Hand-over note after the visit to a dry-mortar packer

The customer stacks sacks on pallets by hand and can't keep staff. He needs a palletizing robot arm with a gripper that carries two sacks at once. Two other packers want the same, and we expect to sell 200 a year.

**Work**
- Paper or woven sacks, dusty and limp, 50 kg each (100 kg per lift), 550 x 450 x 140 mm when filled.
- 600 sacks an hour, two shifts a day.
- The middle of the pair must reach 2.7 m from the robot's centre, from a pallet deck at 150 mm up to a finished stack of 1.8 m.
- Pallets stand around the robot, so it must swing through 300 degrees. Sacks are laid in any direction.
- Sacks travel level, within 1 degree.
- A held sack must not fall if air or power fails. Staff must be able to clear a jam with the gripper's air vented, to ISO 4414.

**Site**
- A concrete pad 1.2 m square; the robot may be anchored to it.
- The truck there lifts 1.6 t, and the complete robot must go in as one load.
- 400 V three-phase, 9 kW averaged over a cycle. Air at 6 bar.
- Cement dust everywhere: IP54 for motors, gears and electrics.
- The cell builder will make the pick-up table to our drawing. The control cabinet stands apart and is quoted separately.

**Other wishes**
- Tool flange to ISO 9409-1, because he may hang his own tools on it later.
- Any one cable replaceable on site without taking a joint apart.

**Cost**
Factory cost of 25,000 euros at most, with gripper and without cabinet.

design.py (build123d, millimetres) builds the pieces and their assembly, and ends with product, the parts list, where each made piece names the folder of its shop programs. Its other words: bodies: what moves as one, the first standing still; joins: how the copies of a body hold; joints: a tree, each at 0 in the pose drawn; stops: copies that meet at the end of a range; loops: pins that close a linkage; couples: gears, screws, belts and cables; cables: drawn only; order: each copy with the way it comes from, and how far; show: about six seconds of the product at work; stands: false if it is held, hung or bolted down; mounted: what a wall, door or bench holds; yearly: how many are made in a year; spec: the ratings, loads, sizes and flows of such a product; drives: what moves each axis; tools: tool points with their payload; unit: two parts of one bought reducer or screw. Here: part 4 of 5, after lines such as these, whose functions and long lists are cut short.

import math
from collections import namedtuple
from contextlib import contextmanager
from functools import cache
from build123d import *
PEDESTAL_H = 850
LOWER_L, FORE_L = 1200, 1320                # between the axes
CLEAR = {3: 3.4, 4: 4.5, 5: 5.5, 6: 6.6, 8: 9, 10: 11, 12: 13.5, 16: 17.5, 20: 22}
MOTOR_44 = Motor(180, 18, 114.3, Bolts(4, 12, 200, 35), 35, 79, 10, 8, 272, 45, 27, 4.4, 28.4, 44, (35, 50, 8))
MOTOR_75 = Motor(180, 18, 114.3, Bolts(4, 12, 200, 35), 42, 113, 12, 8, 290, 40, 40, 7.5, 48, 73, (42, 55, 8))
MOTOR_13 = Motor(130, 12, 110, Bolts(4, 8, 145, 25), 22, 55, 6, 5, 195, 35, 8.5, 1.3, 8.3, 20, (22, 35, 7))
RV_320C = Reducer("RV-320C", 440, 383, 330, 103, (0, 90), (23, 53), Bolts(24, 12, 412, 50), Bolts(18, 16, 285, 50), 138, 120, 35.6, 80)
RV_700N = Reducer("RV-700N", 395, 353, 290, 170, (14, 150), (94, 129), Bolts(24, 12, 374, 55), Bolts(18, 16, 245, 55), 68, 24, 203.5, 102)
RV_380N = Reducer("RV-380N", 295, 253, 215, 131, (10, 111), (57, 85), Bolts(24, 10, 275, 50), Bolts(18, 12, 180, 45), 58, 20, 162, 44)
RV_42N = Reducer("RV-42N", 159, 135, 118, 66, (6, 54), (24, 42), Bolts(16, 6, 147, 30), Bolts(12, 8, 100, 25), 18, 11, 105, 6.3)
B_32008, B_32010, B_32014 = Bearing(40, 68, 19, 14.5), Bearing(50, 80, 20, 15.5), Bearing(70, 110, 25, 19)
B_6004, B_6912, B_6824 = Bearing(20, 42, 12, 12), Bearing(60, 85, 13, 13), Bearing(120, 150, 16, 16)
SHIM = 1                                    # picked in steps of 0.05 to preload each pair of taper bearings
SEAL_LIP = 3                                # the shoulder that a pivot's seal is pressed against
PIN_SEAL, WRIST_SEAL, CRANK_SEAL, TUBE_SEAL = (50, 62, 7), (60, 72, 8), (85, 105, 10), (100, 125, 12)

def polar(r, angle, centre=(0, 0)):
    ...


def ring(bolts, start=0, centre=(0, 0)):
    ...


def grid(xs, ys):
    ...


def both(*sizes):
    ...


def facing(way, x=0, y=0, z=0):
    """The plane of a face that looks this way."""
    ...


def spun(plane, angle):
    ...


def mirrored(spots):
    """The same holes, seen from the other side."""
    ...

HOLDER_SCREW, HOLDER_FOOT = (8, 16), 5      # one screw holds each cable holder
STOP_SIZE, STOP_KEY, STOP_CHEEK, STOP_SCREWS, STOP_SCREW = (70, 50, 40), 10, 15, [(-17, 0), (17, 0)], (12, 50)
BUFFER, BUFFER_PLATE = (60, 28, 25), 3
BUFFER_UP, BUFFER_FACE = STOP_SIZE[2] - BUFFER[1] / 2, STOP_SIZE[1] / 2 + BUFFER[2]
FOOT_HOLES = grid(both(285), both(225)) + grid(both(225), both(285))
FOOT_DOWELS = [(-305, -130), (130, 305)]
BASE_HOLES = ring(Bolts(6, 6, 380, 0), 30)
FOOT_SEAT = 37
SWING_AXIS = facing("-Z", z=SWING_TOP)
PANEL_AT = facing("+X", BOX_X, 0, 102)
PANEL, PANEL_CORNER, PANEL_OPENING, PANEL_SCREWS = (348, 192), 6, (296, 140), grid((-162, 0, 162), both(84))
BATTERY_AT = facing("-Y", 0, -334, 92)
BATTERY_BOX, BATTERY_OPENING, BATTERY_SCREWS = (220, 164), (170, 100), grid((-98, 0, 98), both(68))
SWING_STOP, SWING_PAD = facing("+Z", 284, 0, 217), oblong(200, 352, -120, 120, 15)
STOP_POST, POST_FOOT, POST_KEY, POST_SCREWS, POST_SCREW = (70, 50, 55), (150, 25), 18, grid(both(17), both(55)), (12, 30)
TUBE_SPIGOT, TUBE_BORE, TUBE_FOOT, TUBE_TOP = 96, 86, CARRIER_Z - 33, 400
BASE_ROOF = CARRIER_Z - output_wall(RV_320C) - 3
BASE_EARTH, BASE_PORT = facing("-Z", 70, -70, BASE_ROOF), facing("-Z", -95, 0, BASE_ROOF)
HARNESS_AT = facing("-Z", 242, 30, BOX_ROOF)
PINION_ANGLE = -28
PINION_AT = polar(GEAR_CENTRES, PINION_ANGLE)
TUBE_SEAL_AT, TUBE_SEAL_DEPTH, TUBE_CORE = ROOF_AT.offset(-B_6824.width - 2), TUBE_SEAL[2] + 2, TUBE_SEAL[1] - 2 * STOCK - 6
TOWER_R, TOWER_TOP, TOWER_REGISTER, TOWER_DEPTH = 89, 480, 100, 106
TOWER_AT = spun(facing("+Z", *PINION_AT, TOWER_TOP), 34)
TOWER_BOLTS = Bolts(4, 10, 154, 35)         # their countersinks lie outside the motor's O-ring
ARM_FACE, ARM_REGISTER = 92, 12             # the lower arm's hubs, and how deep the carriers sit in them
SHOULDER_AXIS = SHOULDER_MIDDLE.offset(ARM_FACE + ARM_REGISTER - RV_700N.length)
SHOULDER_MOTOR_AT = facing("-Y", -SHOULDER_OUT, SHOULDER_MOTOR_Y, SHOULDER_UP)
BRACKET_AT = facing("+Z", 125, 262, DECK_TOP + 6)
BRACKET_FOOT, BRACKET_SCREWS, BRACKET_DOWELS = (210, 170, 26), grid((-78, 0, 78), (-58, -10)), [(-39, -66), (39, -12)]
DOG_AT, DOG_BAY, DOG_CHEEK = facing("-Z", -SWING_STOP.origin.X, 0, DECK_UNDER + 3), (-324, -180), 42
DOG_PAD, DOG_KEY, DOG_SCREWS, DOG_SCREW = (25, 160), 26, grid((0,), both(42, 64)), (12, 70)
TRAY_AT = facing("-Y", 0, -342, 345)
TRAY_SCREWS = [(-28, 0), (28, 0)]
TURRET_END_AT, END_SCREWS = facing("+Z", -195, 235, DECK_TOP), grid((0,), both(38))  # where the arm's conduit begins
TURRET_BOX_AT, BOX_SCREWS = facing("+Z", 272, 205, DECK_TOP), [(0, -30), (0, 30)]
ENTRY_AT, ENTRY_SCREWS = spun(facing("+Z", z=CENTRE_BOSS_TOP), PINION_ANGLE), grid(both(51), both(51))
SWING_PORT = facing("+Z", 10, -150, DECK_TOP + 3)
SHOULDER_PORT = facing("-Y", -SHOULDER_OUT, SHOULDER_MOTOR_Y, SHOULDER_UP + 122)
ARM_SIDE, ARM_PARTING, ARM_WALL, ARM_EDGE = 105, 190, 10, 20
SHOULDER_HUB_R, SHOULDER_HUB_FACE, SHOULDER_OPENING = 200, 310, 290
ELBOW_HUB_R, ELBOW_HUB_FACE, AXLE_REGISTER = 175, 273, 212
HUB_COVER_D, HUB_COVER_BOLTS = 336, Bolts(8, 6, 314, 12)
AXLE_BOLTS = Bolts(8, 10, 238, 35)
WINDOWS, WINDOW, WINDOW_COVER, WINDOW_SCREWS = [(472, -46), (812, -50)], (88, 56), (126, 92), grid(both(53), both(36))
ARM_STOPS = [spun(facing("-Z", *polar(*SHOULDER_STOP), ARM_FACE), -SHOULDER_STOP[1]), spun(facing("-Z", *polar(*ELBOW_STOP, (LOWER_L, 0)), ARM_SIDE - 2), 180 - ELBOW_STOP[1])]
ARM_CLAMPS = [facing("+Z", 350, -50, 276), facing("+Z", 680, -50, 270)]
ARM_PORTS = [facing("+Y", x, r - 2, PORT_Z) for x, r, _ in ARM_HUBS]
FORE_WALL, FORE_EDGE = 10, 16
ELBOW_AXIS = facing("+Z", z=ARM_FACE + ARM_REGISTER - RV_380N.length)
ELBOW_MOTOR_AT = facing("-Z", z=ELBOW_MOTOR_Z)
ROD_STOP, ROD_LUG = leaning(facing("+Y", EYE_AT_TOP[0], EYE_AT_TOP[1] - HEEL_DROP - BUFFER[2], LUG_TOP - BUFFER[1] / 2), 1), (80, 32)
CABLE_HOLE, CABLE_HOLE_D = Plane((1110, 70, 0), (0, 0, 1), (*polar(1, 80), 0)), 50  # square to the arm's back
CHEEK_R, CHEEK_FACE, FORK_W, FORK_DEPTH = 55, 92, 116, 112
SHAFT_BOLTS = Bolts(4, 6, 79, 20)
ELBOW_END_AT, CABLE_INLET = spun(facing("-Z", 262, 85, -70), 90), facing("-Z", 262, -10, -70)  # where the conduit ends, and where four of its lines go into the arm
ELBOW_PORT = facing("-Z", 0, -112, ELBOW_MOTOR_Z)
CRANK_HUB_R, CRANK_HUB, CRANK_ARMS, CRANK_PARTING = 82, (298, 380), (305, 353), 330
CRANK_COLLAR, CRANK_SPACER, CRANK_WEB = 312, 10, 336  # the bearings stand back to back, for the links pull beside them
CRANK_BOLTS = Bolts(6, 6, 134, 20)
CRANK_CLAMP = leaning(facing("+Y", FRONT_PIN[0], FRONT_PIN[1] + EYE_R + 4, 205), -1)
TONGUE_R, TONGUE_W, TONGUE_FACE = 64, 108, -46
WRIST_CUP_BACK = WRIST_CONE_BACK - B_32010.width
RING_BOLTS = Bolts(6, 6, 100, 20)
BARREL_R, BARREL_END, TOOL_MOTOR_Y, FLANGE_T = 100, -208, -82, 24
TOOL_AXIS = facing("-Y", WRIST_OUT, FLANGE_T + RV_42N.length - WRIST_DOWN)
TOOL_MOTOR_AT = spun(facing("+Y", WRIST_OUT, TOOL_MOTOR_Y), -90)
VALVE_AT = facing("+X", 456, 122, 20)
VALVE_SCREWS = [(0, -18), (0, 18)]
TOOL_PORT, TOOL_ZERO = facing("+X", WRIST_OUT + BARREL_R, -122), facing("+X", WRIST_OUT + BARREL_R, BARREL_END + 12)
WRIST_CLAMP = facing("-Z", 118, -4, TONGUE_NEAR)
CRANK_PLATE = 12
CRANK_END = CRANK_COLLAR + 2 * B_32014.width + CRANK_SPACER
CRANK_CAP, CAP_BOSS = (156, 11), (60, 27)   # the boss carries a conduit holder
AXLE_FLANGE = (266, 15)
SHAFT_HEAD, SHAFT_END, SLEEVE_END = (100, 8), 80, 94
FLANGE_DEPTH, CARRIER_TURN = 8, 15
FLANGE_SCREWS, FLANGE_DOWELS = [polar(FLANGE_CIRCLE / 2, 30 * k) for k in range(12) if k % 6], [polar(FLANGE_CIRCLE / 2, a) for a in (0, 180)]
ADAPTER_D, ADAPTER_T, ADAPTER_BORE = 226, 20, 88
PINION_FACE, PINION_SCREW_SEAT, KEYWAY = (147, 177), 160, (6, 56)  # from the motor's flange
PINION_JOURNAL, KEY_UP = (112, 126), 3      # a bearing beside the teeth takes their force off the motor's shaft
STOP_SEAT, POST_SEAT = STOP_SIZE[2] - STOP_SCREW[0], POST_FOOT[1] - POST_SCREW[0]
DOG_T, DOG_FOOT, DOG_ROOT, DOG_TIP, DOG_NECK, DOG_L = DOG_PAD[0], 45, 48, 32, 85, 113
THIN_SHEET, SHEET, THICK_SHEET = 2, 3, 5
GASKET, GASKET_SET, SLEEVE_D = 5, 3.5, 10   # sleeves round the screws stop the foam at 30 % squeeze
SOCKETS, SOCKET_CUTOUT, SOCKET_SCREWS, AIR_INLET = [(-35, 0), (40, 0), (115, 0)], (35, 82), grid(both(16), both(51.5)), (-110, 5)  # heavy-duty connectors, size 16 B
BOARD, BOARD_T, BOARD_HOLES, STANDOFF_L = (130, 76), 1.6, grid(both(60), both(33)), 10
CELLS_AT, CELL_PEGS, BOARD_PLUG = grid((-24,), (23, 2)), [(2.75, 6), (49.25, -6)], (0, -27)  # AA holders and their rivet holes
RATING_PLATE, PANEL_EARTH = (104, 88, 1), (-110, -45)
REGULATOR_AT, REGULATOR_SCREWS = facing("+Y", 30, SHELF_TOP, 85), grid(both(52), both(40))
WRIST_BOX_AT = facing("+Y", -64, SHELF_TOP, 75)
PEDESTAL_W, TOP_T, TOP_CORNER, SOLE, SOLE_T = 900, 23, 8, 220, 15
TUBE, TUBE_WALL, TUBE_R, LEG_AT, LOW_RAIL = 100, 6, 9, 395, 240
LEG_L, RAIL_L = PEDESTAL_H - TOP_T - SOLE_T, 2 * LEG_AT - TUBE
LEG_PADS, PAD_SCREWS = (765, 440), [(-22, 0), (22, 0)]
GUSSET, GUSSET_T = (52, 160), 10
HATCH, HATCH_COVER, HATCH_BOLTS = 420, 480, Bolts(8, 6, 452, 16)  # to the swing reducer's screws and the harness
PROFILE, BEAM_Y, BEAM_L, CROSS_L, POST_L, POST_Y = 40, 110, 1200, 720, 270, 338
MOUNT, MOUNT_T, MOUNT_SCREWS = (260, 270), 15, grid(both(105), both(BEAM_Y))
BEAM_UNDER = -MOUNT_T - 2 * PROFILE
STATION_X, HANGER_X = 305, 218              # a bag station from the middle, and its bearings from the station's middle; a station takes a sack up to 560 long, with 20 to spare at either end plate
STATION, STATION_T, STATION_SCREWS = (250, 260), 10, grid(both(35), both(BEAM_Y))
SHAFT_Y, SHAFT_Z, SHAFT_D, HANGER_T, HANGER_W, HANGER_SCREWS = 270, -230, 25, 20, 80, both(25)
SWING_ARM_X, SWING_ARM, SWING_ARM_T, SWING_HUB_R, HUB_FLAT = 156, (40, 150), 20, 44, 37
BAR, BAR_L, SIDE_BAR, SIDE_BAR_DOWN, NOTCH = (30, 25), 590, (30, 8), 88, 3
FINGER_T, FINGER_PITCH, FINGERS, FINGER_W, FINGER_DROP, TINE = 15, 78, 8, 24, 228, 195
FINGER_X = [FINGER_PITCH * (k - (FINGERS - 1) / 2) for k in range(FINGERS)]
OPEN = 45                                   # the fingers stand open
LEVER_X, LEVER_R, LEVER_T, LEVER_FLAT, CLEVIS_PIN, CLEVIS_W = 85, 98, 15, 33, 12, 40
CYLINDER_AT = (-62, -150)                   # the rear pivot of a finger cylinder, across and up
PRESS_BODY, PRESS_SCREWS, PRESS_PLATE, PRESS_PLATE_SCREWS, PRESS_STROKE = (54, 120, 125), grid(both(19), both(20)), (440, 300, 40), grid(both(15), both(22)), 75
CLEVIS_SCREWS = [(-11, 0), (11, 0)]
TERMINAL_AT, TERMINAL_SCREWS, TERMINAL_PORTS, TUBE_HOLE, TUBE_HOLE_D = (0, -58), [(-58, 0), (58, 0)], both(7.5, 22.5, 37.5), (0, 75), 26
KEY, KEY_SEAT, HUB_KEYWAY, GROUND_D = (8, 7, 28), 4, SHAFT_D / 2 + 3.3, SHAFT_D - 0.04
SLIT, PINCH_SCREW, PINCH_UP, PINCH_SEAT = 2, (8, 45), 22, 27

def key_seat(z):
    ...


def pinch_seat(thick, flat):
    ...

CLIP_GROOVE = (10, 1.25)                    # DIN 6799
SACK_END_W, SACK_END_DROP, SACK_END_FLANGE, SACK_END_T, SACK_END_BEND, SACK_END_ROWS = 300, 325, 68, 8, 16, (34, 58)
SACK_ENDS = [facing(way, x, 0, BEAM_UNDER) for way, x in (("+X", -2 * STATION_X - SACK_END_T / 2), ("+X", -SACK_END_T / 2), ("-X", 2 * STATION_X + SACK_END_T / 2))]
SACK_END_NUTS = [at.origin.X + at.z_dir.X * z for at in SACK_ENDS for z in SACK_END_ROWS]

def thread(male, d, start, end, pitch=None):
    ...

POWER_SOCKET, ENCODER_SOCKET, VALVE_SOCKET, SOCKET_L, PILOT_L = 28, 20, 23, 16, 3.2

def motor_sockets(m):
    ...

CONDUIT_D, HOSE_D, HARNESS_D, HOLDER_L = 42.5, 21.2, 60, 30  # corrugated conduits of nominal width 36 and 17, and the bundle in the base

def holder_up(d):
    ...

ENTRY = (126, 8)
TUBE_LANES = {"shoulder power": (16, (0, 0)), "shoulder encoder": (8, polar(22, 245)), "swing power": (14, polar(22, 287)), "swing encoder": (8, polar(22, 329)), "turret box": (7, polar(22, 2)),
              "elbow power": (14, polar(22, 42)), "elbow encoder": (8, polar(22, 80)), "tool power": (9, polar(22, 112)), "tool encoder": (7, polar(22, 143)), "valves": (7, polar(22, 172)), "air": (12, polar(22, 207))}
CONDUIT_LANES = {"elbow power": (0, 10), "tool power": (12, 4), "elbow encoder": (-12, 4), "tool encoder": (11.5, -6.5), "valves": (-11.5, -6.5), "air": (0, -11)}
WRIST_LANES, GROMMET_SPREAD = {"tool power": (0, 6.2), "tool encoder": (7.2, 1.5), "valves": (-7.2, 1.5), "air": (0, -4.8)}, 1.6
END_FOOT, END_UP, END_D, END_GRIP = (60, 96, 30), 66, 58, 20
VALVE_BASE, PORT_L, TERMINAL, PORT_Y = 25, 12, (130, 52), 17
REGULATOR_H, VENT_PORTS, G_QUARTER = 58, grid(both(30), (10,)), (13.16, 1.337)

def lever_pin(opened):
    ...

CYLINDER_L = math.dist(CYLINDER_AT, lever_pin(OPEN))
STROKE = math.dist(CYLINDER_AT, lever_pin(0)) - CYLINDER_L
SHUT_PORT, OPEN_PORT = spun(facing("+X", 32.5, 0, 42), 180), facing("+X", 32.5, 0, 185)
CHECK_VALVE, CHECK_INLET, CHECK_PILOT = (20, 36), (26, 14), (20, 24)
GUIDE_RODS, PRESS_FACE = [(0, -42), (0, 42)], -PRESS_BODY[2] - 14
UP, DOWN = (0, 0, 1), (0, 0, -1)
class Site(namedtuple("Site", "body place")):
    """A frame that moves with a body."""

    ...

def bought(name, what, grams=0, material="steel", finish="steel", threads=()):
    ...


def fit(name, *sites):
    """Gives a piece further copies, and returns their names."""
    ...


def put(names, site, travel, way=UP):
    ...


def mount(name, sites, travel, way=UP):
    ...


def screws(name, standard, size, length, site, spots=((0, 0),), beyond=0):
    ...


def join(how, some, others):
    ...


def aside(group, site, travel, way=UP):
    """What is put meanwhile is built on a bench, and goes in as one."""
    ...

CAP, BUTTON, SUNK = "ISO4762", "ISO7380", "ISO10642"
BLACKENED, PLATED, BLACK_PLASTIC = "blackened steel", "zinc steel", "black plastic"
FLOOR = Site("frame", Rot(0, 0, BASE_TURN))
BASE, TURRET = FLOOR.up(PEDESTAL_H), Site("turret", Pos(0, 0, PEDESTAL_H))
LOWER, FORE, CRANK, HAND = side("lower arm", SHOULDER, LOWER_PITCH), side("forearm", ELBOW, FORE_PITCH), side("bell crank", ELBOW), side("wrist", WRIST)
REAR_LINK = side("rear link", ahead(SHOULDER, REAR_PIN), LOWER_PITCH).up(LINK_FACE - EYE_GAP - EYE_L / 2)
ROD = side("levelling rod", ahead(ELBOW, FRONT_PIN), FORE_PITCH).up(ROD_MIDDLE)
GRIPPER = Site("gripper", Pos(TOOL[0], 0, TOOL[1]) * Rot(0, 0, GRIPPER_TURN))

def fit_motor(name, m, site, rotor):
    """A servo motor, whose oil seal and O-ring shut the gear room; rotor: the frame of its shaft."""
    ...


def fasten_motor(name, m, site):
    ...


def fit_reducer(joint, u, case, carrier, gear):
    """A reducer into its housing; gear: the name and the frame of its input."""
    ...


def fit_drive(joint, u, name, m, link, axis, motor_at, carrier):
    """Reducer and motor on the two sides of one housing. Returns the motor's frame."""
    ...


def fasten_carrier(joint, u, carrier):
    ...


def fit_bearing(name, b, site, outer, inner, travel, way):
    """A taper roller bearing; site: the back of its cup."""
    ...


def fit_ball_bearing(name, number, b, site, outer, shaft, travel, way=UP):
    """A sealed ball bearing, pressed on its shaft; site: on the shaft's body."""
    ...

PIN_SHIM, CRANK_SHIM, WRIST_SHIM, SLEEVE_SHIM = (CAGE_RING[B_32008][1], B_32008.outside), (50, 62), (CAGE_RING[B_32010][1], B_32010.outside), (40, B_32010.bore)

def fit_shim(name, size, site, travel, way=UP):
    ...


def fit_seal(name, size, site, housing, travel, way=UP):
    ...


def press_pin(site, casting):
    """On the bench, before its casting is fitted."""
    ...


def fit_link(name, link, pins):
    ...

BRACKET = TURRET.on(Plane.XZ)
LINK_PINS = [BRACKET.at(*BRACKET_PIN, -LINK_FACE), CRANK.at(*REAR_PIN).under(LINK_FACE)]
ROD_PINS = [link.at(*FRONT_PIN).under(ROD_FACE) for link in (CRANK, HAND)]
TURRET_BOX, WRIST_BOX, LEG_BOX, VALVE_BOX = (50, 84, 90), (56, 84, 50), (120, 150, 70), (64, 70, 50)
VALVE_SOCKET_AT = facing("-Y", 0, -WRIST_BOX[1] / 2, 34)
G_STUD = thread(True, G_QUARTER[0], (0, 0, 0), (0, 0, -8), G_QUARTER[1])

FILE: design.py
bought("Hole plug", f"sealing plug for a hole of {CLEAR[6]}", 1, "rubber NBR", "black rubber")
bought("Gasket sleeve", f"spacer sleeve 6.4 x {SLEEVE_D} x {GASKET_SET}", 1, finish=PLATED)
bought("Earth lug", "toothed ring terminal M5 for 6 mm2", 3, "copper", "copper")
bought("Slot washer", "ISO7089 M8")
bought("Base washer", "ISO7089 M20")
bought("Base dowel", "ISO2338 16x32")
bought("Dowel", "ISO2338 10x20")
bought("E-clip", f"DIN6799 {CLIP_GROOVE[0]}")


def fit_buffer(site):
    mount("Buffer", site, 20)
    screws("Buffer screw with thread lock", BUTTON, 8, 16, site.up(BUFFER_PLATE), beyond=BUFFER[2])


def fit_stop(name, pad):
    site = pad.up(-STOP_KEY)
    with aside(name, site, 40):
        mount("Stop block", site, 0)
        for way, y in (("+Y", STOP_SIZE[1] / 2), ("-Y", -STOP_SIZE[1] / 2)):
            fit_buffer(site.on(facing(way, 0, y, BUFFER_UP)))
    screws("Stop screw", CAP, *STOP_SCREW, site.up(STOP_SEAT), STOP_SCREWS)


def fit_holder(name, site):
    mount(name, site, 20)
    screws("Holder screw", CAP, *HOLDER_SCREW, site.up(HOLDER_FOOT), beyond=70)


def fit_box(name, site, spots):
    mount(name, site, 20)
    screws("Fitting screw", CAP, 6, 16, site.up(6), spots, beyond=80)


def fit_pedestal():
    corners = [FLOOR.at(x, y) for x, y in grid(both(LEG_AT), both(LEG_AT))]
    soles, legs = mount("Sole plate", corners, 0), mount("Leg", [c.up(SOLE_T) for c in corners], 50)
    rails = []
    for quarter, (corner, following) in enumerate(((0, 2), (2, 3), (3, 1), (1, 0))):
        turned_floor = FLOOR.at(turn=90 * quarter)
        pair = mount("Rail", [turned_floor.on(facing("+X", -RAIL_L / 2, -LEG_AT, z)) for z in (LOW_RAIL, PEDESTAL_H - TOP_T - TUBE / 2)], TUBE + 20, (-1, 0, 0))
        out = LEG_AT + TUBE / 2
        gussets = mount("Gusset", [turned_floor.on(facing("-X", GUSSET_T / 2 - LEG_AT, -out, SOLE_T)), turned_floor.on(facing("+Y", -out, -LEG_AT - GUSSET_T / 2, SOLE_T))], 30, (0, 1, 0))
        join("weld", pair, [legs[corner], legs[following]])
        join("weld", gussets + [legs[corner]], [soles[corner]])
        join("weld", gussets, [legs[corner]])
        rails.append(pair[1])
    join("weld", mount("Top plate", FLOOR.up(PEDESTAL_H - TOP_T), 50), legs + rails)
    join("press", mount("Base dowel", BASE.up(-16).each(FOOT_DOWELS), 40), ["Top plate-1"])


def leg_pad(x, y, pad):
    return FLOOR.on(facing("-Y", x * LEG_AT, y * LEG_AT - TUBE / 2, SOLE_T + LEG_PADS[pad]))


SERVICE, DUMP, SENSORS = leg_pad(1, -1, 0), leg_pad(-1, -1, 0), leg_pad(1, 1, 1)

PANEL_FACE, BATTERY_FACE = BASE.on(PANEL_AT).up(GASKET_SET + THICK_SHEET), BASE.on(BATTERY_AT).up(GASKET_SET + SHEET)
PANEL_LUG, BASE_LUG = PANEL_FACE.at(*PANEL_EARTH).under(-THICK_SHEET), BASE.on(BASE_EARTH)


def fit_gasket(name, site, spots):
    mount(name, site, 20)
    mount("Gasket sleeve", site.each(spots), 20)


def fit_earth(site):
    mount("Earth lug", site, 10)
    screws("Earth screw with thread lock", CAP, 5, 6, site.up(1))


def fit_base_covers():
    fit_gasket("Panel gasket", BASE.on(PANEL_AT), PANEL_SCREWS)
    with aside("connector panel", PANEL_FACE, 40):
        mount("Connector panel", PANEL_FACE.up(-THICK_SHEET), 0)
        for name, socket in zip(("Panel", "Panel", "Signal"), PANEL_FACE.each(SOCKETS)):
            put(fit(f"{name} socket", socket) + fit(f"{name} plug", socket), socket, 30)
            screws("Socket screw with thread lock", CAP, 4, 8, socket.up(4), SOCKET_SCREWS)
        mount("Air bulkhead", PANEL_FACE.at(*AIR_INLET), 30)
        mount("Bulkhead nut", PANEL_FACE.at(*AIR_INLET).under(-THICK_SHEET), 30)
        fit_earth(PANEL_LUG)
    screws("Panel screw with thread lock", BUTTON, 6, 16, PANEL_FACE, PANEL_SCREWS)
    fit_gasket("Battery gasket", BASE.on(BATTERY_AT), BATTERY_SCREWS)
    with aside("battery cover", BATTERY_FACE, 50):
        cover, inside = mount("Battery cover", BATTERY_FACE.up(-SHEET), 0), BATTERY_FACE.under()
        join("press", mount("Standoff", inside.each(BOARD_HOLES), 20, DOWN), cover)
        mount("Battery board", inside.up(STANDOFF_L), 20)
        screws("Board screw", CAP, 3, 6, inside.up(STANDOFF_L + BOARD_T), BOARD_HOLES)
        join("glue", mount("Rating plate", BATTERY_FACE.at(y=15), 10), cover)
    screws("Panel screw with thread lock", BUTTON, 6, 16, BATTERY_FACE, BATTERY_SCREWS)
    fit_earth(BASE_LUG)
    hatch = BASE.under(-TOP_T)
    fit_gasket("Hatch gasket", hatch, ring(HATCH_BOLTS))
    mount("Hatch cover", hatch.up(GASKET_SET), 20)
    screws("Panel screw with thread lock", BUTTON, HATCH_BOLTS.size, HATCH_BOLTS.length, hatch.up(GASKET_SET + SHEET), ring(HATCH_BOLTS))


# ---------------------------------------------------------------- joint by joint, from the base out
ADAPTER = TURRET.on(TOWER_AT)
SWING_MOTOR = ADAPTER.under(ADAPTER_T)
SWING_ROTOR = TURRET.of("swing rotor").at(*PINION_AT, TOWER_TOP + ADAPTER_T, PINION_ANGLE).under()
SWING_CARRIER = BASE.on(SWING_AXIS)
SHOULDER_CARRIER = LOWER.up(ARM_FACE + ARM_REGISTER - RV_700N.length)
ELBOW_CARRIER = LOWER.at(LOWER_L, 0, ARM_FACE + ARM_REGISTER - RV_380N.length)
TOOL_CARRIER = GRIPPER.at(turn=CARRIER_TURN).under(FLANGE_T + RV_42N.length)
HARNESS_CLAMP, WRIST_HOLDER = BASE.on(HARNESS_AT), HAND.on(spun(WRIST_CLAMP, 90))
CONDUIT_HOLDERS = [*(LOWER.on(at) for at in ARM_CLAMPS), CRANK.at(z=CRANK_HUB[1] + CAP_BOSS[1], turn=55), CRANK.on(spun(CRANK_CLAMP, -90))]
CONDUIT_ENDS = TURRET.on(TURRET_END_AT), FORE.on(ELBOW_END_AT)
MOTORS = {"swing": (MOTOR_44, SWING_MOTOR)}


def fit_swing():
    with aside("base", BASE, 40):
        base = mount("Base", BASE, 0)
        join("press", base, mount("Centre tube", BASE, 60) + mount("Hole plug", BASE.under(BASE_ROOF).each(mirrored(BASE_HOLES)), 15))
        join("press", mount("Tube liner", BASE.up(TUBE_FOOT), 70, DOWN), ["Centre tube-1"])
        fit_holder("Harness clamp", HARNESS_CLAMP)
        mount("Grease plug", BASE.on(BASE_PORT), 14)
    mount("Base washer", BASE.up(FOOT_SEAT).each(FOOT_HOLES), 20)
    screws("Base screw", CAP, 20, 65, BASE.up(FOOT_SEAT + 3), FOOT_HOLES)
    post = BASE.on(SWING_STOP).up(-POST_KEY)
    mount("Stop post", post, 40)
    screws("Post screw", CAP, *POST_SCREW, post.up(POST_SEAT), POST_SCREWS, beyond=POST_SCREW[0])
    with aside("turret", TURRET, 230):
        fit_seal("Tube seal", TUBE_SEAL, TURRET.on(TUBE_SEAL_AT).up(-TUBE_SEAL_DEPTH), mount("Turret", TURRET, 0), 125)
        dog = TURRET.on(DOG_AT).up(-DOG_KEY)
        mount("Stop dog", dog.on(facing("+X", -DOG_T / 2)), 55, (0, 1, 0))
        screws("Dog screw", CAP, *DOG_SCREW, dog.up(DOG_FOOT), DOG_SCREWS)
        fit_reducer("Swing", RV_320C, TURRET.on(SWING_AXIS), SWING_CARRIER, ("Swing centre gear", TURRET.of("centre gear").at(turn=PINION_ANGLE).on(SWING_AXIS)))
    fasten_carrier("Swing", RV_320C, SWING_CARRIER)  # from below, through the pedestal's top
    mount("Cable entry", TURRET.on(ENTRY_AT), 20)
    screws("Entry screw", CAP, 5, 16, TURRET.on(ENTRY_AT).up(ENTRY[1]), ENTRY_SCREWS)
    mount("Motor adapter", ADAPTER, 20)
    screws("Adapter screw", SUNK, TOWER_BOLTS.size, TOWER_BOLTS.length, ADAPTER.up(ADAPTER_T), ring(TOWER_BOLTS))
    with aside("swing motor", ADAPTER, PINION_FACE[1] + 20):
        fit_motor("Main motor", MOTOR_44, SWING_MOTOR, SWING_ROTOR)
        with aside("swing pinion", SWING_ROTOR, MOTOR_44.shaft_l + 10):  # its hub stands on the press's anvil, so the motor's bearings feel nothing
            pinion = mount("Swing pinion", SWING_ROTOR, 0)
            fit_ball_bearing("Pinion bearing", 6912, B_6912, SWING_ROTOR.up(PINION_JOURNAL[0]), TURRET.body, pinion, 75)
        screws("Pinion screw with thread lock", CAP, MOTOR_44.tip_screw, 100, SWING_ROTOR.up(PINION_SCREW_SEAT), beyond=20)
    fasten_motor("Main motor", MOTOR_44, SWING_MOTOR)


def fit_shoulder():
    MOTORS["shoulder"] = MOTOR_75, fit_drive("Shoulder", RV_700N, "Shoulder motor", MOTOR_75, TURRET, SHOULDER_AXIS, SHOULDER_MOTOR_AT, SHOULDER_CARRIER)
    with aside("lower arm", LOWER, 60):
        mount("Lower arm", LOWER, 0)
        for name, at in zip(("shoulder stop", "elbow stop"), ARM_STOPS):
            fit_stop(name, LOWER.on(at))
    fasten_carrier("Shoulder", RV_700N, SHOULDER_CARRIER)
    mount("Hub cover", LOWER.up(SHOULDER_HUB_FACE), 20)
    screws("Cover screw with thread lock", BUTTON, HUB_COVER_BOLTS.size, HUB_COVER_BOLTS.length, LOWER.up(SHOULDER_HUB_FACE + SHEET), ring(HUB_COVER_BOLTS))
    for window in LOWER.each(WINDOWS):
        mount("Window cover", window.under(ARM_SIDE), 20)
        screws("Window screw with thread lock", BUTTON, 5, 10, window.under(ARM_SIDE - THIN_SHEET), WINDOW_SCREWS)


def fit_elbow():
    with aside("forearm", FORE, 60, DOWN):
        mount("Forearm", FORE, 0)
        MOTORS["elbow"] = MOTOR_44, fit_drive("Elbow", RV_380N, "Main motor", MOTOR_44, FORE, ELBOW_AXIS, ELBOW_MOTOR_AT, ELBOW_CARRIER)
        fit_box("Conduit end", CONDUIT_ENDS[1], END_SCREWS)
        fit_buffer(FORE.on(ROD_STOP))
    fasten_carrier("Elbow", RV_380N, ELBOW_CARRIER)
    axle = LOWER.at(LOWER_L)
    mount("Crank axle", axle, 20)
    screws("Axle screw", SUNK, AXLE_BOLTS.size, AXLE_BOLTS.length, axle.up(ELBOW_HUB_FACE + AXLE_FLANGE[1]), ring(AXLE_BOLTS))
    with aside("bell crank", CRANK, 290):
        crank = mount("Bell crank", CRANK, 0)
        for pin in (LINK_PINS[1], ROD_PINS[0]):
            press_pin(pin, crank)
        fit_seal("Crank seal", CRANK_SEAL, CRANK.up(CRANK_HUB[0] + 1), crank, 100)
    backs = CRANK_COLLAR + B_32014.width
    fit_bearing("Crank bearing", B_32014, axle.under(backs), CRANK.body, axle.body, 80, DOWN)
    mount("Crank spacer", CRANK.up(backs), 60)
    fit_bearing("Crank bearing", B_32014, axle.up(backs + CRANK_SPACER), CRANK.body, axle.body, 50, UP)
    fit_shim("Crank shim", CRANK_SHIM, axle.up(CRANK_END - SHIM), 20)
    mount("Crank end plate", axle.up(CRANK_END), 20)
    screws("End screw with thread lock", SUNK, 16, 40, axle.up(CRANK_END + CRANK_PLATE))
    mount("Crank cap", CRANK.up(CRANK_HUB[1]), 20)
    screws("Crank cap screw", CAP, CRANK_BOLTS.size, CRANK_BOLTS.length, CRANK.up(CRANK_HUB[1] + CRANK_CAP[1]), ring(CRANK_BOLTS))


SHELF = HAND.on(spun(VALVE_AT, -90))
REGULATOR, WRIST_SOCKET = SHELF.on(REGULATOR_AT), SHELF.on(WRIST_BOX_AT).up(WRIST_BOX[2] + SOCKET_L)
VALVE_PLUG = SHELF.on(WRIST_BOX_AT).on(VALVE_SOCKET_AT).up(SOCKET_L)


def fit_wrist():
    shaft, eye = FORE.at(FORE_L), HAND.under(TONGUE_FACE)
    with aside("wrist", FORE, 160, (1, 0, 0)):
        housing = mount("Wrist housing", HAND, 0)
        press_pin(ROD_PINS[1], housing)
        MOTORS["tool"] = MOTOR_13, fit_drive("Tool", RV_42N, "Tool motor", MOTOR_13, HAND, TOOL_AXIS, TOOL_MOTOR_AT, TOOL_CARRIER)
        mount("Tool flange", GRIPPER, 30, DOWN)
        fasten_carrier("Tool", RV_42N, TOOL_CARRIER)
        mount("Grease plug", GRIPPER.under(FLANGE_DEPTH), 20)
        fit_seal("Wrist seal", WRIST_SEAL, HAND.under(TONGUE_W / 2 - SEAL_LIP), housing, 110)
        fit_bearing("Wrist bearing", B_32010, shaft.up(WRIST_CUP_BACK), HAND.body, shaft.body, 110, DOWN)
        mount("Wrist spacer", HAND.up(SHIM - WRIST_CUP_BACK), 90, DOWN)
        fit_shim("Wrist shim", WRIST_SHIM, HAND.up(-WRIST_CUP_BACK), 50, DOWN)  # picked so that the seal ring nips the cups
        fit_bearing("Wrist bearing", B_32010, shaft.under(-WRIST_CUP_BACK), HAND.body, shaft.body, 50, UP)
        with aside("seal ring", eye, 20):
            fit_seal("Wrist seal", WRIST_SEAL, HAND.up(SEAL_LIP - TONGUE_W / 2), mount("Wrist seal ring", eye, 0), 20)
        screws("Seal ring screw", SUNK, RING_BOLTS.size, RING_BOLTS.length, HAND.under(-TONGUE_W / 2), ring(RING_BOLTS))
        mount("Valve shelf", SHELF, 20)
        screws("Panel screw with thread lock", BUTTON, 6, 16, HAND.on(VALVE_AT).up(THICK_SHEET), VALVE_SCREWS)
        mount("Regulator block", REGULATOR, 20)
        screws("Valve screw", CAP, 5, 30, REGULATOR.up(VALVE_BASE), REGULATOR_SCREWS)
        mount("Vent valve", REGULATOR.up(REGULATOR_H).each(VENT_PORTS), 30)
        fit_box("Wrist box", SHELF.on(WRIST_BOX_AT), BOX_SCREWS)
        mount("Gripper plug", WRIST_SOCKET, 20)
        mount("Valve plug", VALVE_PLUG, 20)
    mount("Wrist shaft", shaft, 2 * CHEEK_FACE, DOWN)
    screws("Wrist shaft screw", SUNK, SHAFT_BOLTS.size, SHAFT_BOLTS.length, shaft.under(-CHEEK_FACE - SHAFT_HEAD[1]), ring(SHAFT_BOLTS, 45))
    with aside("wrist sleeve", shaft, 70):
        mount("Wrist sleeve", shaft, 0)
        fit_shim("Sleeve shim", SLEEVE_SHIM, shaft.up(SHAFT_END), 50, DOWN)  # sets the preload
    screws("End screw with thread lock", SUNK, 16, 40, shaft.up(SLEEVE_END))


def fit_links():
    foot = TURRET.on(BRACKET_AT)
    join("press", mount("Dowel", foot.up(-10).each(BRACKET_DOWELS), 20), ["Turret-1"])
    with aside("link bracket", BRACKET, 30, (0, 1, 0)):
        press_pin(LINK_PINS[0], mount("Link bracket", BRACKET, 0))
    screws("Bracket screw", CAP, 16, 50, foot.up(BRACKET_FOOT[2]), BRACKET_SCREWS)
    fit_link("Rear link", REAR_LINK, LINK_PINS)
    fit_link("Levelling rod", ROD, ROD_PINS)


def fit_fittings():
    fit_base_covers()
    for link, ports in ((TURRET, [SWING_PORT, SHOULDER_PORT]), (LOWER, ARM_PORTS), (FORE, [ELBOW_PORT]), (HAND, [TOOL_PORT])):
        for port in ports:
            mount("Grease plug", link.on(port), 14)
    # grommets and plugs are squeezed into their holes; the lips that also hold them behind the wall aren't drawn
    for hole in (CABLE_INLET, CABLE_HOLE):
        join("press", mount("Forearm grommet", FORE.on(hole), 20), ["Forearm-1"])
    for site in CONDUIT_HOLDERS:
        fit_holder("Conduit holder", site)
    fit_holder("Hose holder", WRIST_HOLDER)
    mount("Cable tray", TURRET.on(TRAY_AT), 30)
    screws("Tray screw with thread lock", BUTTON, 8, 16, TURRET.on(TRAY_AT).up(THICK_SHEET), TRAY_SCREWS)
    fit_box("Turret box", TURRET.on(TURRET_BOX_AT), BOX_SCREWS)
    fit_box("Conduit end", CONDUIT_ENDS[0], END_SCREWS)
    fit_box("Leg box", SENSORS, PAD_SCREWS)
    fit_box("Dump valve", DUMP, PAD_SCREWS)
    mount("Service unit", SERVICE, 20)
    screws("Cover screw with thread lock", BUTTON, 6, 12, SERVICE.up(3), PAD_SCREWS)


# ---------------------------------------------------------------- gripper
CYLINDER = f"air cylinder, bore 50, stroke {STROKE:.0f}, with rear eye, fork, cushions and two reed switches"
PRESS = f"guided air cylinder, bore 40, stroke {PRESS_STROKE}, with reed switch"
bought("Cylinder barrel", CYLINDER, 1100, "aluminium", "aluminium", [thread(False, G_QUARTER[0], SHUT_PORT.origin, SHUT_PORT.offset(-10).origin, G_QUARTER[1])])
bought("Check valve", "pilot-operated check valve G1/4, 10 bar, with a manual release button and push-in ports for 6 and 4 mm tube", 60, "brass", "chrome", [G_STUD])
bought("Cylinder rod", CYLINDER, 600, finish="chrome")
bought("Press cylinder", PRESS, 1700, "aluminium", "aluminium", [thread(False, 6, (x, y, 0), (x, y, -14)) for x, y in PRESS_SCREWS])
bought("Press slide", PRESS, 900, finish="chrome", threads=[thread(False, 6, (x, y, PRESS_FACE), (x, y, PRESS_FACE + 12)) for x, y in PRESS_PLATE_SCREWS])
bought("Hub key", "parallel key DIN 6885 A {} x {} x {}".format(*KEY), 12)
SLOT_WASHER = (8.4, 16, 1.6)
STATIONS = GRIPPER.each(grid(both(STATION_X), (0,)))
PLATE_UNDER = BEAM_UNDER - STATION_T
COMBS = []                                  # for each row of fingers: its number, its shaft's frame and its cylinder's
POST = STATIONS[0].at(-HANGER_X, -POST_Y, BEAM_UNDER)
POST_HOLDERS = [POST.on(spun(facing("-X", -PROFILE / 2, 0, z), -90)) for z in (POST_L - 25, 150)]


def screws_on_slot(name, length, site, spots=((0, 0),)):
    """Their washers bridge the profile's slot."""
    mount("Slot washer", site.each(spots), 10)
    screws(name, CAP, 8, length, site.up(SLOT_WASHER[2]), spots)


def fit_clevis_pin(site):
    pin = mount("Clevis pin", site, CLEVIS_W + 10)
    join("snap", mount("E-clip", site.at(0, 0, -CLEVIS_W - 0.325 - 1.2, -90), 25, (-1, 0, 0)), pin)


def fit_hub(name, comb, shaft, z, thick, flat):
    mount("Hub key", comb.on(key_seat(z)).up(-KEY_SEAT), 15)
    site = comb.up(z - thick / 2)
    join("clamp", mount(name, site, HANGER_X - abs(z) + 45, (0, 0, math.copysign(1, z))), shaft)
    screws("Pinch screw with thread lock", CAP, *PINCH_SCREW, site.on(pinch_seat(thick, flat)), beyond=20)


def fit_comb(half):
    """A row of fingers with its shaft and its cylinder."""
    k = len(COMBS) + 1
    comb = half.of(f"fingers {k}").on(spun(facing("+X", 0, SHAFT_Y, SHAFT_Z), OPEN))
    lean = Vector(0, *lever_pin(OPEN)) - Vector(0, *CYLINDER_AT)
    barrel = half.of(f"barrel {k}").on(Plane((LEVER_X, *CYLINDER_AT), (1, 0, 0), lean))
    piston = barrel.of(f"piston {k}")
    COMBS.append((k, comb, barrel))
    put(fit("Cylinder barrel", barrel) + fit("Cylinder rod", piston), half, 60, DOWN)
    fit_clevis_pin(half.on(facing("+X", LEVER_X + CLEVIS_W / 2, *CYLINDER_AT)))
    mount("Check valve", barrel.on(SHUT_PORT), 12)
    with aside(f"comb {k}", half, 80, DOWN):
        shaft = mount("Rocking shaft", comb, 0)
        fit_hub("Lever", comb, shaft, LEVER_X, LEVER_T, -LEVER_FLAT)
        for end in (-1, 1):
            fit_hub("Swing arm", comb, shaft, end * SWING_ARM_X, SWING_ARM_T, HUB_FLAT)
            hanger = half.on(facing("+X" if end < 0 else "-X", end * (HANGER_X + HANGER_T / 2), SHAFT_Y, SHAFT_Z))
            fit_ball_bearing("Hanger bearing", 6004, B_6004, hanger.of(comb.body).up(HANGER_T - B_6004.width), half.body, shaft, 30, DOWN)
            mount("Bearing hanger", hanger, 30, DOWN)
        bar = comb.on(Plane((0, -SWING_ARM[1] - BAR[1], 0), (0, 0, 1), (0, 1, 0)))
        with aside(f"fingers {k}", bar, 20, DOWN):
            mount("Finger bar", bar, 0)
            mount("Finger", [comb.up(x - FINGER_T / 2) for x in FINGER_X], 20, (0, -1, 0))
            screws("Bar screw", CAP, 8, 40, bar.up(BAR[1]), grid(FINGER_X, (0,)))
        screws("Bar screw", CAP, 8, 40, bar.under(), grid(both(SWING_ARM_X), (0,)))
        guide = comb.on(Plane((-SWING_ARM[0] / 2, -SIDE_BAR_DOWN, 0), (0, 0, 1), (-1, 0, 0)))
        mount("Side bar", guide, 20)
        screws("Side bar screw with thread lock", SUNK, 6, 20, guide.up(SIDE_BAR[1]), grid(both(SWING_ARM_X), (0,)))
    screws_on_slot("Hanger screw", 60, half.up(BEAM_UNDER), grid(both(HANGER_X), [SHAFT_Y + y for y in HANGER_SCREWS]))
    fit_clevis_pin(piston.on(facing("+X", CLEVIS_W / 2, 0, CYLINDER_L)))


def build_gripper():
    hung = grid(both(HANGER_X), both(BEAM_Y))
    mount("Mounting plate", GRIPPER.up(-MOUNT_T), 0)
    for y in both(BEAM_Y):
        with aside(f"{'near' if y < 0 else 'far'} beam", GRIPPER, 30, DOWN):
            start = GRIPPER.on(facing("+X", -BEAM_L / 2, y, -MOUNT_T - PROFILE))
            long_beam = mount("Long beam", start, 0)
            nuts = [GRIPPER.at(x, y, -MOUNT_T) for x, v in MOUNT_SCREWS if v == y] + [s.at(x, y).under(BEAM_UNDER) for s in STATIONS for x, v in hung + STATION_SCREWS if v == y] + [GRIPPER.at(x, y).under(BEAM_UNDER) for x in SACK_END_NUTS]
            mount("Slot nut", nuts, BEAM_L + 20, (1, 0, 0))
            join("press", mount("Long beam cap", start.under(), 16) + mount("Long beam cap", start.up(BEAM_L), 16), long_beam)
    screws("Beam screw", CAP, 8, 25, GRIPPER, MOUNT_SCREWS)
    for k, station in enumerate(STATIONS, 1):
        halves, top = (station, station.at(turn=180)), station.up(BEAM_UNDER)
        ends = [station.on(facing("+Y", x, -CROSS_L / 2, BEAM_UNDER - PROFILE / 2)) for x in both(HANGER_X)]
        beams = mount("Cross beam", ends, 20, (0, -1, 0))
        screws_on_slot("Cross beam screw", 50, top.under(-PROFILE), hung)
        for end, cross_beam in zip(ends, beams):
            join("press", mount("End cap", end.under(), 16) + mount("End cap", end.up(CROSS_L), 16), [cross_beam])
        with aside(f"station {k}", station, 60, DOWN):
            deck = mount("Station plate", station.up(PLATE_UNDER), 0)
            for half in halves:
                mount("Cylinder clevis", half.at(LEVER_X, CYLINDER_AT[0], PLATE_UNDER), 20, DOWN)
                screws("Beam screw", CAP, 8, 25, half.at(LEVER_X, CYLINDER_AT[0], BEAM_UNDER), CLEVIS_SCREWS)
            press = station.up(PLATE_UNDER)
            put(fit("Press cylinder", press) + fit("Press slide", press.of(f"press {k}")), press, 20, DOWN)
            screws("Press screw", CAP, 6, 20, top, PRESS_SCREWS)
            mount("Valve terminal", top.at(*TERMINAL_AT), 20)
            screws("Valve screw", CAP, 5, 30, top.at(*TERMINAL_AT, VALVE_BASE), TERMINAL_SCREWS)
            join("press", mount("Plate grommet", top.at(*TUBE_HOLE), 20), deck)
        screws("Station screw", CAP, 8, 20, press.under(), STATION_SCREWS)
        for half in halves:
            fit_comb(half)
        plate = press.of(f"press {k}").under(PRESS_FACE)
        mount("Press plate", plate, 20)
        screws("Cover screw with thread lock", BUTTON, 6, 12, plate.up(SHEET), PRESS_PLATE_SCREWS)
    mount("Hose post", POST, 20)
    screws_on_slot("Hanger screw", 60, POST.under(-PROFILE))
    mount("Slot nut", POST_HOLDERS, POST_L, (-1, 0, 0))
    for site in POST_HOLDERS:
        fit_holder("Hose holder", site)


def fit_gripper():
    """It is built on a bench, and its screws go up into the flange between the two stations."""
    join("press", mount("Dowel", GRIPPER.up(-10.5).each(FLANGE_DOWELS), 20, DOWN), ["Tool flange-1"])
    with aside("gripper", GRIPPER, 30, DOWN):
        build_gripper()
    screws("Flange screw", CAP, 10, 30, GRIPPER.under(-MOUNT_T), FLANGE_SCREWS)
    for at in SACK_ENDS:  # last, for the middle one hides the flange's screws
        plate = GRIPPER.on(at)
        mount("Sack end plate", plate, 30, (0, -1, 0))
        screws_on_slot("Station screw", 20, plate.on(facing("-Y", y=-SACK_END_T)), grid(both(BEAM_Y), SACK_END_ROWS))


for stage in (fit_pedestal, fit_swing, fit_shoulder, fit_elbow, fit_wrist, fit_links, fit_fittings, fit_gripper):
    stage()


# ================================================================ cables and hoses
def via(site, x=0, y=0, z=0, way=None):
    return [site.body, site.point(x, y, z), way and site.way(*way)]


def cable(d, finish, *points):
    """Where a point has no direction, the cable runs smoothly from the point before to the next."""
    through = []
    for before, (body, point, way), after in zip(points[:1] + points[:-1], points, points[1:] + points[-1:]):
        steps = [(Vector(b) - Vector(a)).normalized() for a, b in ((before[1], point), (point, after[1])) if a != b]
        through.append([body, point, way or [round(v, 4) for v in sum(steps, Vector()).normalized()]])
    return {"d": d, "finish": finish, "through": through}


def to_plug(axis, k):
    """The end in a motor's power plug (0) or encoder plug (1)."""
    m, motor = MOTORS[axis]
    return via(motor.on(motor_sockets(m)[k]), z=SOCKET_L + 34, way=DOWN)


def in_holder(site, d, x=0, y=0):
    """Through a holder, along its x."""
    return [via(site, along, x, holder_up(d) + y, (1, 0, 0)) for along in both(HOLDER_L / 2)]


def bundle(points, across):
    """The sections of a bundle that lies along these points without twist; across: the x of the last."""
    sections, across = [], Vector(across)
    for body, point, way in cable(0, "", *points)["through"][::-1]:
        across -= Vector(way) * across.dot(Vector(way))
        sections.insert(0, Site(body, Plane(point, across, way).location))
    return sections


def harness_loop():
    """From its clamp, once round the inside of the base and up the centre tube: 1.4 m that take the swing's twist, 120 degrees a metre."""
    turn = [via(BASE, *polar(r, angle), z) for r, angle, z in ((145, 25, 115), (150, 90, 70), (205, 150, 40), (240, 215, 40), (235, 240, 40), (195, 260, 35), (120, 280, 35), (35, 300, 80))]
    return bundle([*in_holder(HARNESS_CLAMP.at(turn=180), HARNESS_D), *turn, via(BASE, z=TUBE_FOOT - 12, way=UP)], TURRET.way(1, 0, 0))


def conduit_course():
    """From the insert of the turret's end fitting, up the lower arm and over the bell crank, to that of the forearm's."""
    half, held = END_FOOT[0] / 2, [in_holder(site, CONDUIT_D) for site in CONDUIT_HOLDERS]
    first, last = ([end.on(facing(way, x, 0, END_UP)) for x in (half, half - END_GRIP, -half)[::step]] for end, way, step in zip(CONDUIT_ENDS, ("-X", "+X"), (1, -1)))
    free = bundle([via(first[-1], way=UP), via(TURRET, -470, 275, 440), via(LOWER, 25, -295, 325), via(LOWER, 170, -135, 335), *held[0], *held[1], via(LOWER, 830, 30, 295, (5, 8, -2)), via(LOWER, 1070, 70, 410, (5, -7, 5)), *held[2],
                   via(CRANK, 135, 195, 435), via(CRANK, 270, 305, 360), *held[3], via(CRANK, 145, 330, -125), via(CRANK, 175, 235, -225), via(FORE, 210, 235, -165), via(last[0], way=UP)], last[0].way(1, 0, 0))
    x, y, _ = (free[0].place.inverse() * first[-1].place * Pos(1, 0, 0)).position
    lay = math.degrees(math.atan2(y, x)) / (len(free) - 1)  # the lines wind a little from section to section, to meet their holes at both ends
    return first[:-1] + [section.at(turn=lay * k) for k, section in enumerate(free[::-1])][::-1] + last[1:]


HARNESS_LOOP, CONDUIT_COURSE = harness_loop(), conduit_course()
DECK_WAYS = {"elbow power": [(15, 75, 490), (-35, 205, 495)], "elbow encoder": [(0, 50, 475), (-55, 180, 450)], "tool power": [(5, 80, 480), (-30, 205, 480)],
             "tool encoder": [(-20, 80, 490), (-45, 200, 450)], "valves": [(-30, 70, 495), (-45, 195, 440)], "air": [(-15, 65, 510), (-35, 200, 425)]}


def through_base(line, start, *onward):
    """From the panel to the turret's entry plate."""
    (d, (x, y)), top = TUBE_LANES[line], ENTRY_AT.origin.Z
    return cable(d, PINK if line == "air" else RUBBER, start, *(via(section, x, y, 0, UP) for section in HARNESS_LOOP), via(TURRET, x, y, top - 2, UP), via(TURRET, x, y, top + ENTRY[1] + 2, UP), *onward)


def from_socket(k, y, x=0, way=DOWN):
    return via(PANEL_FACE, SOCKETS[k][0] + x, y, -14, way)


def to_elbow(line, start, *onward):
    """From the panel through the base, over the end of the far gusset, and through the conduit."""
    return through_base(line, start, *(via(TURRET, *point) for point in DECK_WAYS[line]), *(via(section, *CONDUIT_LANES[line], 0, UP) for section in CONDUIT_COURSE), *onward)


def to_wrist(line, start, *onward):
    """On from the elbow along the inside of the forearm, out of its back, and in an arch of 510 to the wrist's holder, which is never more than 340 away."""
    (u, v), inlet, outlet = WRIST_LANES[line], FORE.on(CABLE_INLET), FORE.on(CABLE_HOLE)
    z, across = GROMMET_SPREAD * u, GROMMET_SPREAD * v
    return to_elbow(line, start, via(inlet, -z, across, 3, DOWN), via(inlet, -z, across, -FORE_WALL, DOWN), via(inlet, 75, across, -70 - z, (1, 0, 0)), via(FORE, 560, 45 - across, z, (1, 0, 0)), via(FORE, 1010, -across, z, (1, 0, 0)),
                    via(outlet, z, across, -FORE_WALL - 2, UP), via(outlet, z, across, 5, UP), via(HAND, 45, 290 - v, z - 20), via(HAND, 150 - v, 215, u - 65), *in_holder(WRIST_HOLDER, HOSE_D, v, -u), *onward)

def coil(lead):
    """Four turns that give the gripper's air its slack."""
    axis = HAND.on(Plane((700, 170, -20), (0, 0, 1), (110, -120, 0)))
    return [via(axis, *polar(80, a), lead + (a - 270) / 9, (*polar(1, a + 90), 0.08)) for a in range(270, 1621, 90)]


def at_terminal(k, x, y, z, way):
    return via(STATIONS[k], TERMINAL_AT[0] + x, TERMINAL_AT[1] + y, BEAM_UNDER + z, way)


def station_lines(k):
    """From a station's valve terminal to both ends of its three cylinders, and to their reed switches."""
    station, tubes, pilots, leads = STATIONS[k], [], [], []
    port = lambda n: at_terminal(k, TERMINAL_PORTS[n], PORT_Y, VALVE_BASE + PORT_L, UP)
    grommet = lambda x, y: [via(station, TUBE_HOLE[0] + x, TUBE_HOLE[1] + y, z, DOWN) for z in (BEAM_UNDER + 4, PLATE_UNDER - 1)]
    for (_, _, barrel), s, (shut, opened) in zip(COMBS[2 * k:], (1, -1), ((5, 4), (0, 1))):
        valve, tee = barrel.on(SHUT_PORT), barrel.on(OPEN_PORT)
        tubes.append([port(shut), via(station, s * 85, (TERMINAL_AT[1] + PORT_Y - s * 20) / 2, -18), via(valve, CHECK_INLET[0], 0, CHECK_INLET[1], (-1, 0, 0))])
        tubes.append([port(opened), via(station, s * 80, (TERMINAL_AT[1] + s * 55) / 2, -15), via(station, s * 175, s * 65, -110), via(tee, z=14, way=DOWN)])
        pilots.append([via(tee, 6, 0, 7, (1, 0, 0)), via(barrel, 50, 36, 155, DOWN), via(valve, 0, -CHECK_PILOT[0], CHECK_PILOT[1], (0, 1, 0))])
        leads.append([at_terminal(k, s * 54, PORT_Y, VALVE_BASE, UP), via(station, s * 100, -25 + s * 20, -42), via(station, s * 150, s * 35, -110), via(barrel, 30, 0, 110, (-1, 0, 0))])
    for n, x, past, z in ((2, -2, [], -16), (3, 6, [via(station, 14, 76, PLATE_UNDER - 35)], -99)):
        tubes.append([port(n), via(station, x, 15, -8), *grommet(x, -5 if x < 0 else 0), *past, via(station, 0, 68, PLATE_UNDER + z, DOWN)])
    leads.append([at_terminal(k, 0, TERMINAL[1] / 2, 20, (0, 1, 0)), via(station, 0, 45, -55), *grommet(0, 6), via(station, 14, PRESS_BODY[1] / 2, PLATE_UNDER - 62, (0, -1, 0))])
    return [cable(6, BLUE, *tube) for tube in tubes] + [cable(4, BLUE, *tube) for tube in pilots] + [cable(4, RUBBER, *lead) for lead in leads]


def air_port(k, x, way):
    return at_terminal(k, x, TERMINAL[1] / 2, 14, (0, way, 0))


RUBBER, YELLOW, BLUE, PINK, EARTH = "black rubber", "#e6d24a plastic", "#2a62c8 plastic", "#f08c96 plastic", "#8fb832 plastic"
BOARD_FACE = BATTERY_FACE.under().up(STANDOFF_L + BOARD_T)
# Supply, all from the cabinet, which holds the breakers and fuses; its two-channel stop relay takes the drives' torque away and lets the brakes close:
#   400 V three-phase from four servo drives: swing and elbow 17 A (41 A peak), shoulder 26 A (65 A peak), tool 5 A (14 A peak)
#   24 V 6 A for the four brakes (1 A each, a pair in each motor's power cable), the valves, the pressure switch and the reed switches
#   5 V 1 A from the drives for the four encoders; 3.6 V from the battery board keeps their turn counts while the cabinet is off
#   earth from socket 1 to the lugs on base and panel, and in each power cable to its motor's frame and the link that carries it
#   air at 6 bar through dump valve and service unit to the regulator block, and from there in two lines to both valve terminals: 6 bar for the fingers,
#   1.5 bar for the press plates. A check valve in each finger cylinder's own port keeps it shut if power or any hose fails; air on its opening port frees it.
#   Before a jam is cleared the gripper is made free of pressure (ISO 4414): the dump valve empties the arm's line, the two vent valves on the regulator block
#   all that lies behind its non-return valves, and each check valve's button its cylinder. All six buttons are reached from above the fingers.
# Socket 1: swing and shoulder motors with their brakes. Socket 2: elbow and tool motors with theirs. Both have 70 A contacts.
# Socket 3: the four encoders, the battery leads, valves and switches, and the turret box (spare terminals).
# The harness is of shielded torsion cables for 180 degrees a metre. Each runs uncut from its socket in the base to a keyed plug on its motor or on the wrist box.
# Six lines fill 44 % of the conduit. Conduit, end fittings, entry plate and grommets are all divisible, so the conduit or any one line is renewed without opening a core.
# The conduit's free loops are 860 at the shoulder, 630 below the crank and 930 at the elbow; their holders are never more than 660, 530 and 760 apart.
# The leg box has a lead of its own, for the dump valve and the cell's sensors.
CABLES = [
    through_base("swing power", from_socket(0, 20), via(TURRET, -15, -65, 500), via(TURRET, -30, -135, 530), via(TURRET, -20, -210, 480), via(TURRET, 50, -250, 405), via(TURRET, 190, -225, 410), via(TURRET, 315, -95, 500), via(TURRET, 345, 45, 610), to_plug("swing", 0)),
    through_base("shoulder power", from_socket(0, -5), via(TURRET, -10, -55, 515), via(TURRET, -15, -155, 545), via(TURRET, -25, -220, 585), to_plug("shoulder", 0)),
    through_base("swing encoder", from_socket(2, 30, -7), via(TURRET, 15, -50, 465), via(TURRET, 5, -125, 485), via(TURRET, 5, -190, 440), via(TURRET, 60, -222, 398), via(TURRET, 185, -200, 402), via(TURRET, 300, -85, 520), via(TURRET, 310, 25, 720), to_plug("swing", 1)),
    through_base("shoulder encoder", from_socket(2, 30, 7), via(TURRET, -30, -85, 465), via(TURRET, -62, -200, 445), via(TURRET, -85, -290, 530), via(TURRET, -110, -395, 660), to_plug("shoulder", 1)),
    through_base("turret box", from_socket(2, -6, 7), via(TURRET, 50, 35, 455), via(TURRET, 125, 105, 410), via(TURRET, 240, 118, 400), via(TURRET.on(TURRET_BOX_AT), 0, -TURRET_BOX[1] / 2, 25, (0, 1, 0))),
    to_elbow("elbow power", from_socket(1, 15), via(FORE, 265, -30, -180), via(FORE, 235, -40, -245), to_plug("elbow", 0)),
    to_elbow("elbow encoder", from_socket(2, 12, -7), via(FORE, 280, -25, -185), via(FORE, 250, -20, -320), to_plug("elbow", 1)),
    to_wrist("tool power", from_socket(1, -15), via(HAND, 150, -90, -105), via(HAND, 225, -60, -160), via(HAND, 270, 5, -180), to_plug("tool", 0)),
    to_wrist("tool encoder", from_socket(2, 12, 7), via(HAND, 150, -70, -80), via(HAND, 205, -10, -140), via(HAND, 255, 100, -155), to_plug("tool", 1)),
    to_wrist("valves", from_socket(2, -6, -7), via(HAND, 150, -55, -105), via(HAND, 190, 10, -115), via(HAND, 225, 165, -60), via(HAND, 340, 205, 60), via(VALVE_PLUG, z=34, way=DOWN)),
    to_wrist("air", via(PANEL_FACE, *AIR_INLET, -22, DOWN), via(HAND, 175, -80, -120), via(HAND, 210, 15, -170), via(HAND, 240, 175, -75), via(HAND, 400, 205, -30), via(REGULATOR, -20, -48, 14, (0, 1, 0))),
    cable(CONDUIT_D, BLACK_PLASTIC, *(via(section, way=UP) for section in CONDUIT_COURSE[1:-1])),
    *(cable(4, RUBBER, via(BOARD_FACE, BOARD_PLUG[0] + x, BOARD_PLUG[1], 7, UP), via(BASE, 60 - x, -200, 115), via(BASE, 250, -60, 65 + x), via(BASE, 360, 90, 55 + x), from_socket(2, x - 28, way=UP)) for x in both(2.5)),
    cable(5, EARTH, from_socket(0, 8, -10), via(PANEL_FACE, -55, -35, -75), via(PANEL_FACE, -10, -65, -30), via(PANEL_LUG, 20, 0, 3.5, (-1, 0, 0))),
    cable(5, EARTH, from_socket(0, 34), via(BASE, 230, -65, 140), via(BASE_LUG, 20, 0, 3.5, (-1, 0, 0))),
    cable(5, RUBBER, via(SHELF.on(WRIST_BOX_AT), 0, WRIST_BOX[1] / 2, 20, (0, 1, 0)), via(REGULATOR, 70, 85, 16), via(REGULATOR, 40, 48, 14, (0, -1, 0))),
    cable(HOSE_D, BLACK_PLASTIC, via(WRIST_SOCKET, z=34, way=UP), via(HAND, 630, 405, -5), via(HAND, 685, 275, -330), *(point for site in POST_HOLDERS for point in in_holder(site, HOSE_D)),
          via(POST, -35, 55, 60), via(POST, 20, 220, 105), via(POST, 55, 275, 70), at_terminal(0, -TERMINAL[0] / 2, 0, 13, (1, 0, 0))),
    cable(7, RUBBER, at_terminal(0, TERMINAL[0] / 2, 0, 17, (1, 0, 0)), *(via(GRIPPER, x, -14, -78, (1, 0, 0)) for x in both(80)), at_terminal(1, -TERMINAL[0] / 2, 0, 17, (1, 0, 0))),
    *(cable(8, YELLOW, via(REGULATOR, x, 30, REGULATOR_H + PORT_L, UP), via(REGULATOR, x - 25, 75 + lead / 2, 135 - lead / 2), via(REGULATOR, -70, 170 + lead / 2, 100 - lead), *coil(lead),
            via(STATIONS[0], -245, y, 70), via(STATIONS[0], port - 25, y + 25, -35), air_port(0, port, -1)) for x, lead, y, port in ((11.5, 0, 0, -50), (-11.5, 20, 25, -35))),
    *(cable(8, YELLOW, air_port(0, x, 1), via(STATIONS[0], 110, 17, z, (1, 0, 0)), via(STATIONS[1], -110, 17, z, (1, 0, 0)), air_port(1, -x, -1)) for x, z in ((50, -80), (35, -68))),
    *station_lines(0), *station_lines(1),
    # what hangs at the pedestal
    *(cable(d, RUBBER, via(PANEL_FACE, *spot, 116, UP), via(BASE, 715, spot[0] + 10, 10), via(BASE, 740 - 15 * k, 70 + 30 * k, -400, DOWN), via(BASE, 640, 180 + 25 * k, -720), via(FLOOR, 560 + 12 * k, 470 + 25 * k, 34), via(FLOOR, 540 + 26 * k, 640, d / 2, (0, 1, 0)))
      for k, (d, spot) in enumerate(zip((24, 22, 16), SOCKETS))),
    cable(10, RUBBER, via(SENSORS, 25, -LEG_BOX[1] / 2, 35, (0, -1, 0)), via(FLOOR, 455, 310, 310), via(FLOOR, 540, 330, 125), via(FLOOR, 525, 500, 30), via(FLOOR, 518, 640, 5, (0, 1, 0))),
    cable(12, RUBBER, via(FLOOR, -425, -640, 6, (0, 1, 0)), via(FLOOR, -420, -480, 170, UP), via(DUMP, -20, -VALVE_BOX[1] / 2, 25, (0, 1, 0))),
    cable(12, PINK, via(PANEL_FACE, *AIR_INLET, 24, UP), via(BASE, 550, -190, 100), via(BASE, 440, -390, 75), via(BASE, 290, -485, 50), via(BASE, 245, -485, -50), via(SERVICE, -87, -36, 30, (1, 0, 0))),
    cable(12, PINK, via(DUMP, VALVE_BOX[0] / 2, -15, 25, (1, 0, 0)), via(BASE, -110, -480, -140), via(BASE, 20, -480, -290), via(BASE, 220, -490, -375), via(BASE, 400, -500, -300), via(BASE, 485, -480, -160), via(SERVICE, 37, -36, 30, (-1, 0, 0))),
    cable(8, RUBBER, via(DUMP, 0, -VALVE_BOX[1] / 2, 25, (0, -1, 0)), via(FLOOR, -330, -470, 420), via(FLOOR, -250, -320, 320), via(FLOOR, 200, 230, 305), via(SENSORS, -75, 40, 45, (0, 1, 0)), via(SENSORS, -35, 125, 40, (1, 0, 0)), via(SENSORS, 5, LEG_BOX[1] / 2, 35, (0, -1, 0))),
]

# ================================================================ joints
SWING_RANGE, FINGER_AIR, PRESS_AIR = 170, 6, 1.5  # bar


def hinge(name, on, site, **words):
    return {"name": name, "type": "hinge", "on": on, "moves": site.body, "at": site.point(), "axis": site.way(), **words}


def slide(name, on, site, stroke):
    return {**hinge(name, on, site), "type": "slide", "range": [0, round(stroke, 2)]}


def air_drive(joint, fixed, moving, bore, bar):
    force = round(bar / 10 * math.pi * bore ** 2 / 4)
    return {"joint": joint, "by": [fixed, moving], "rated": force, "peak": force, "speed": 300}
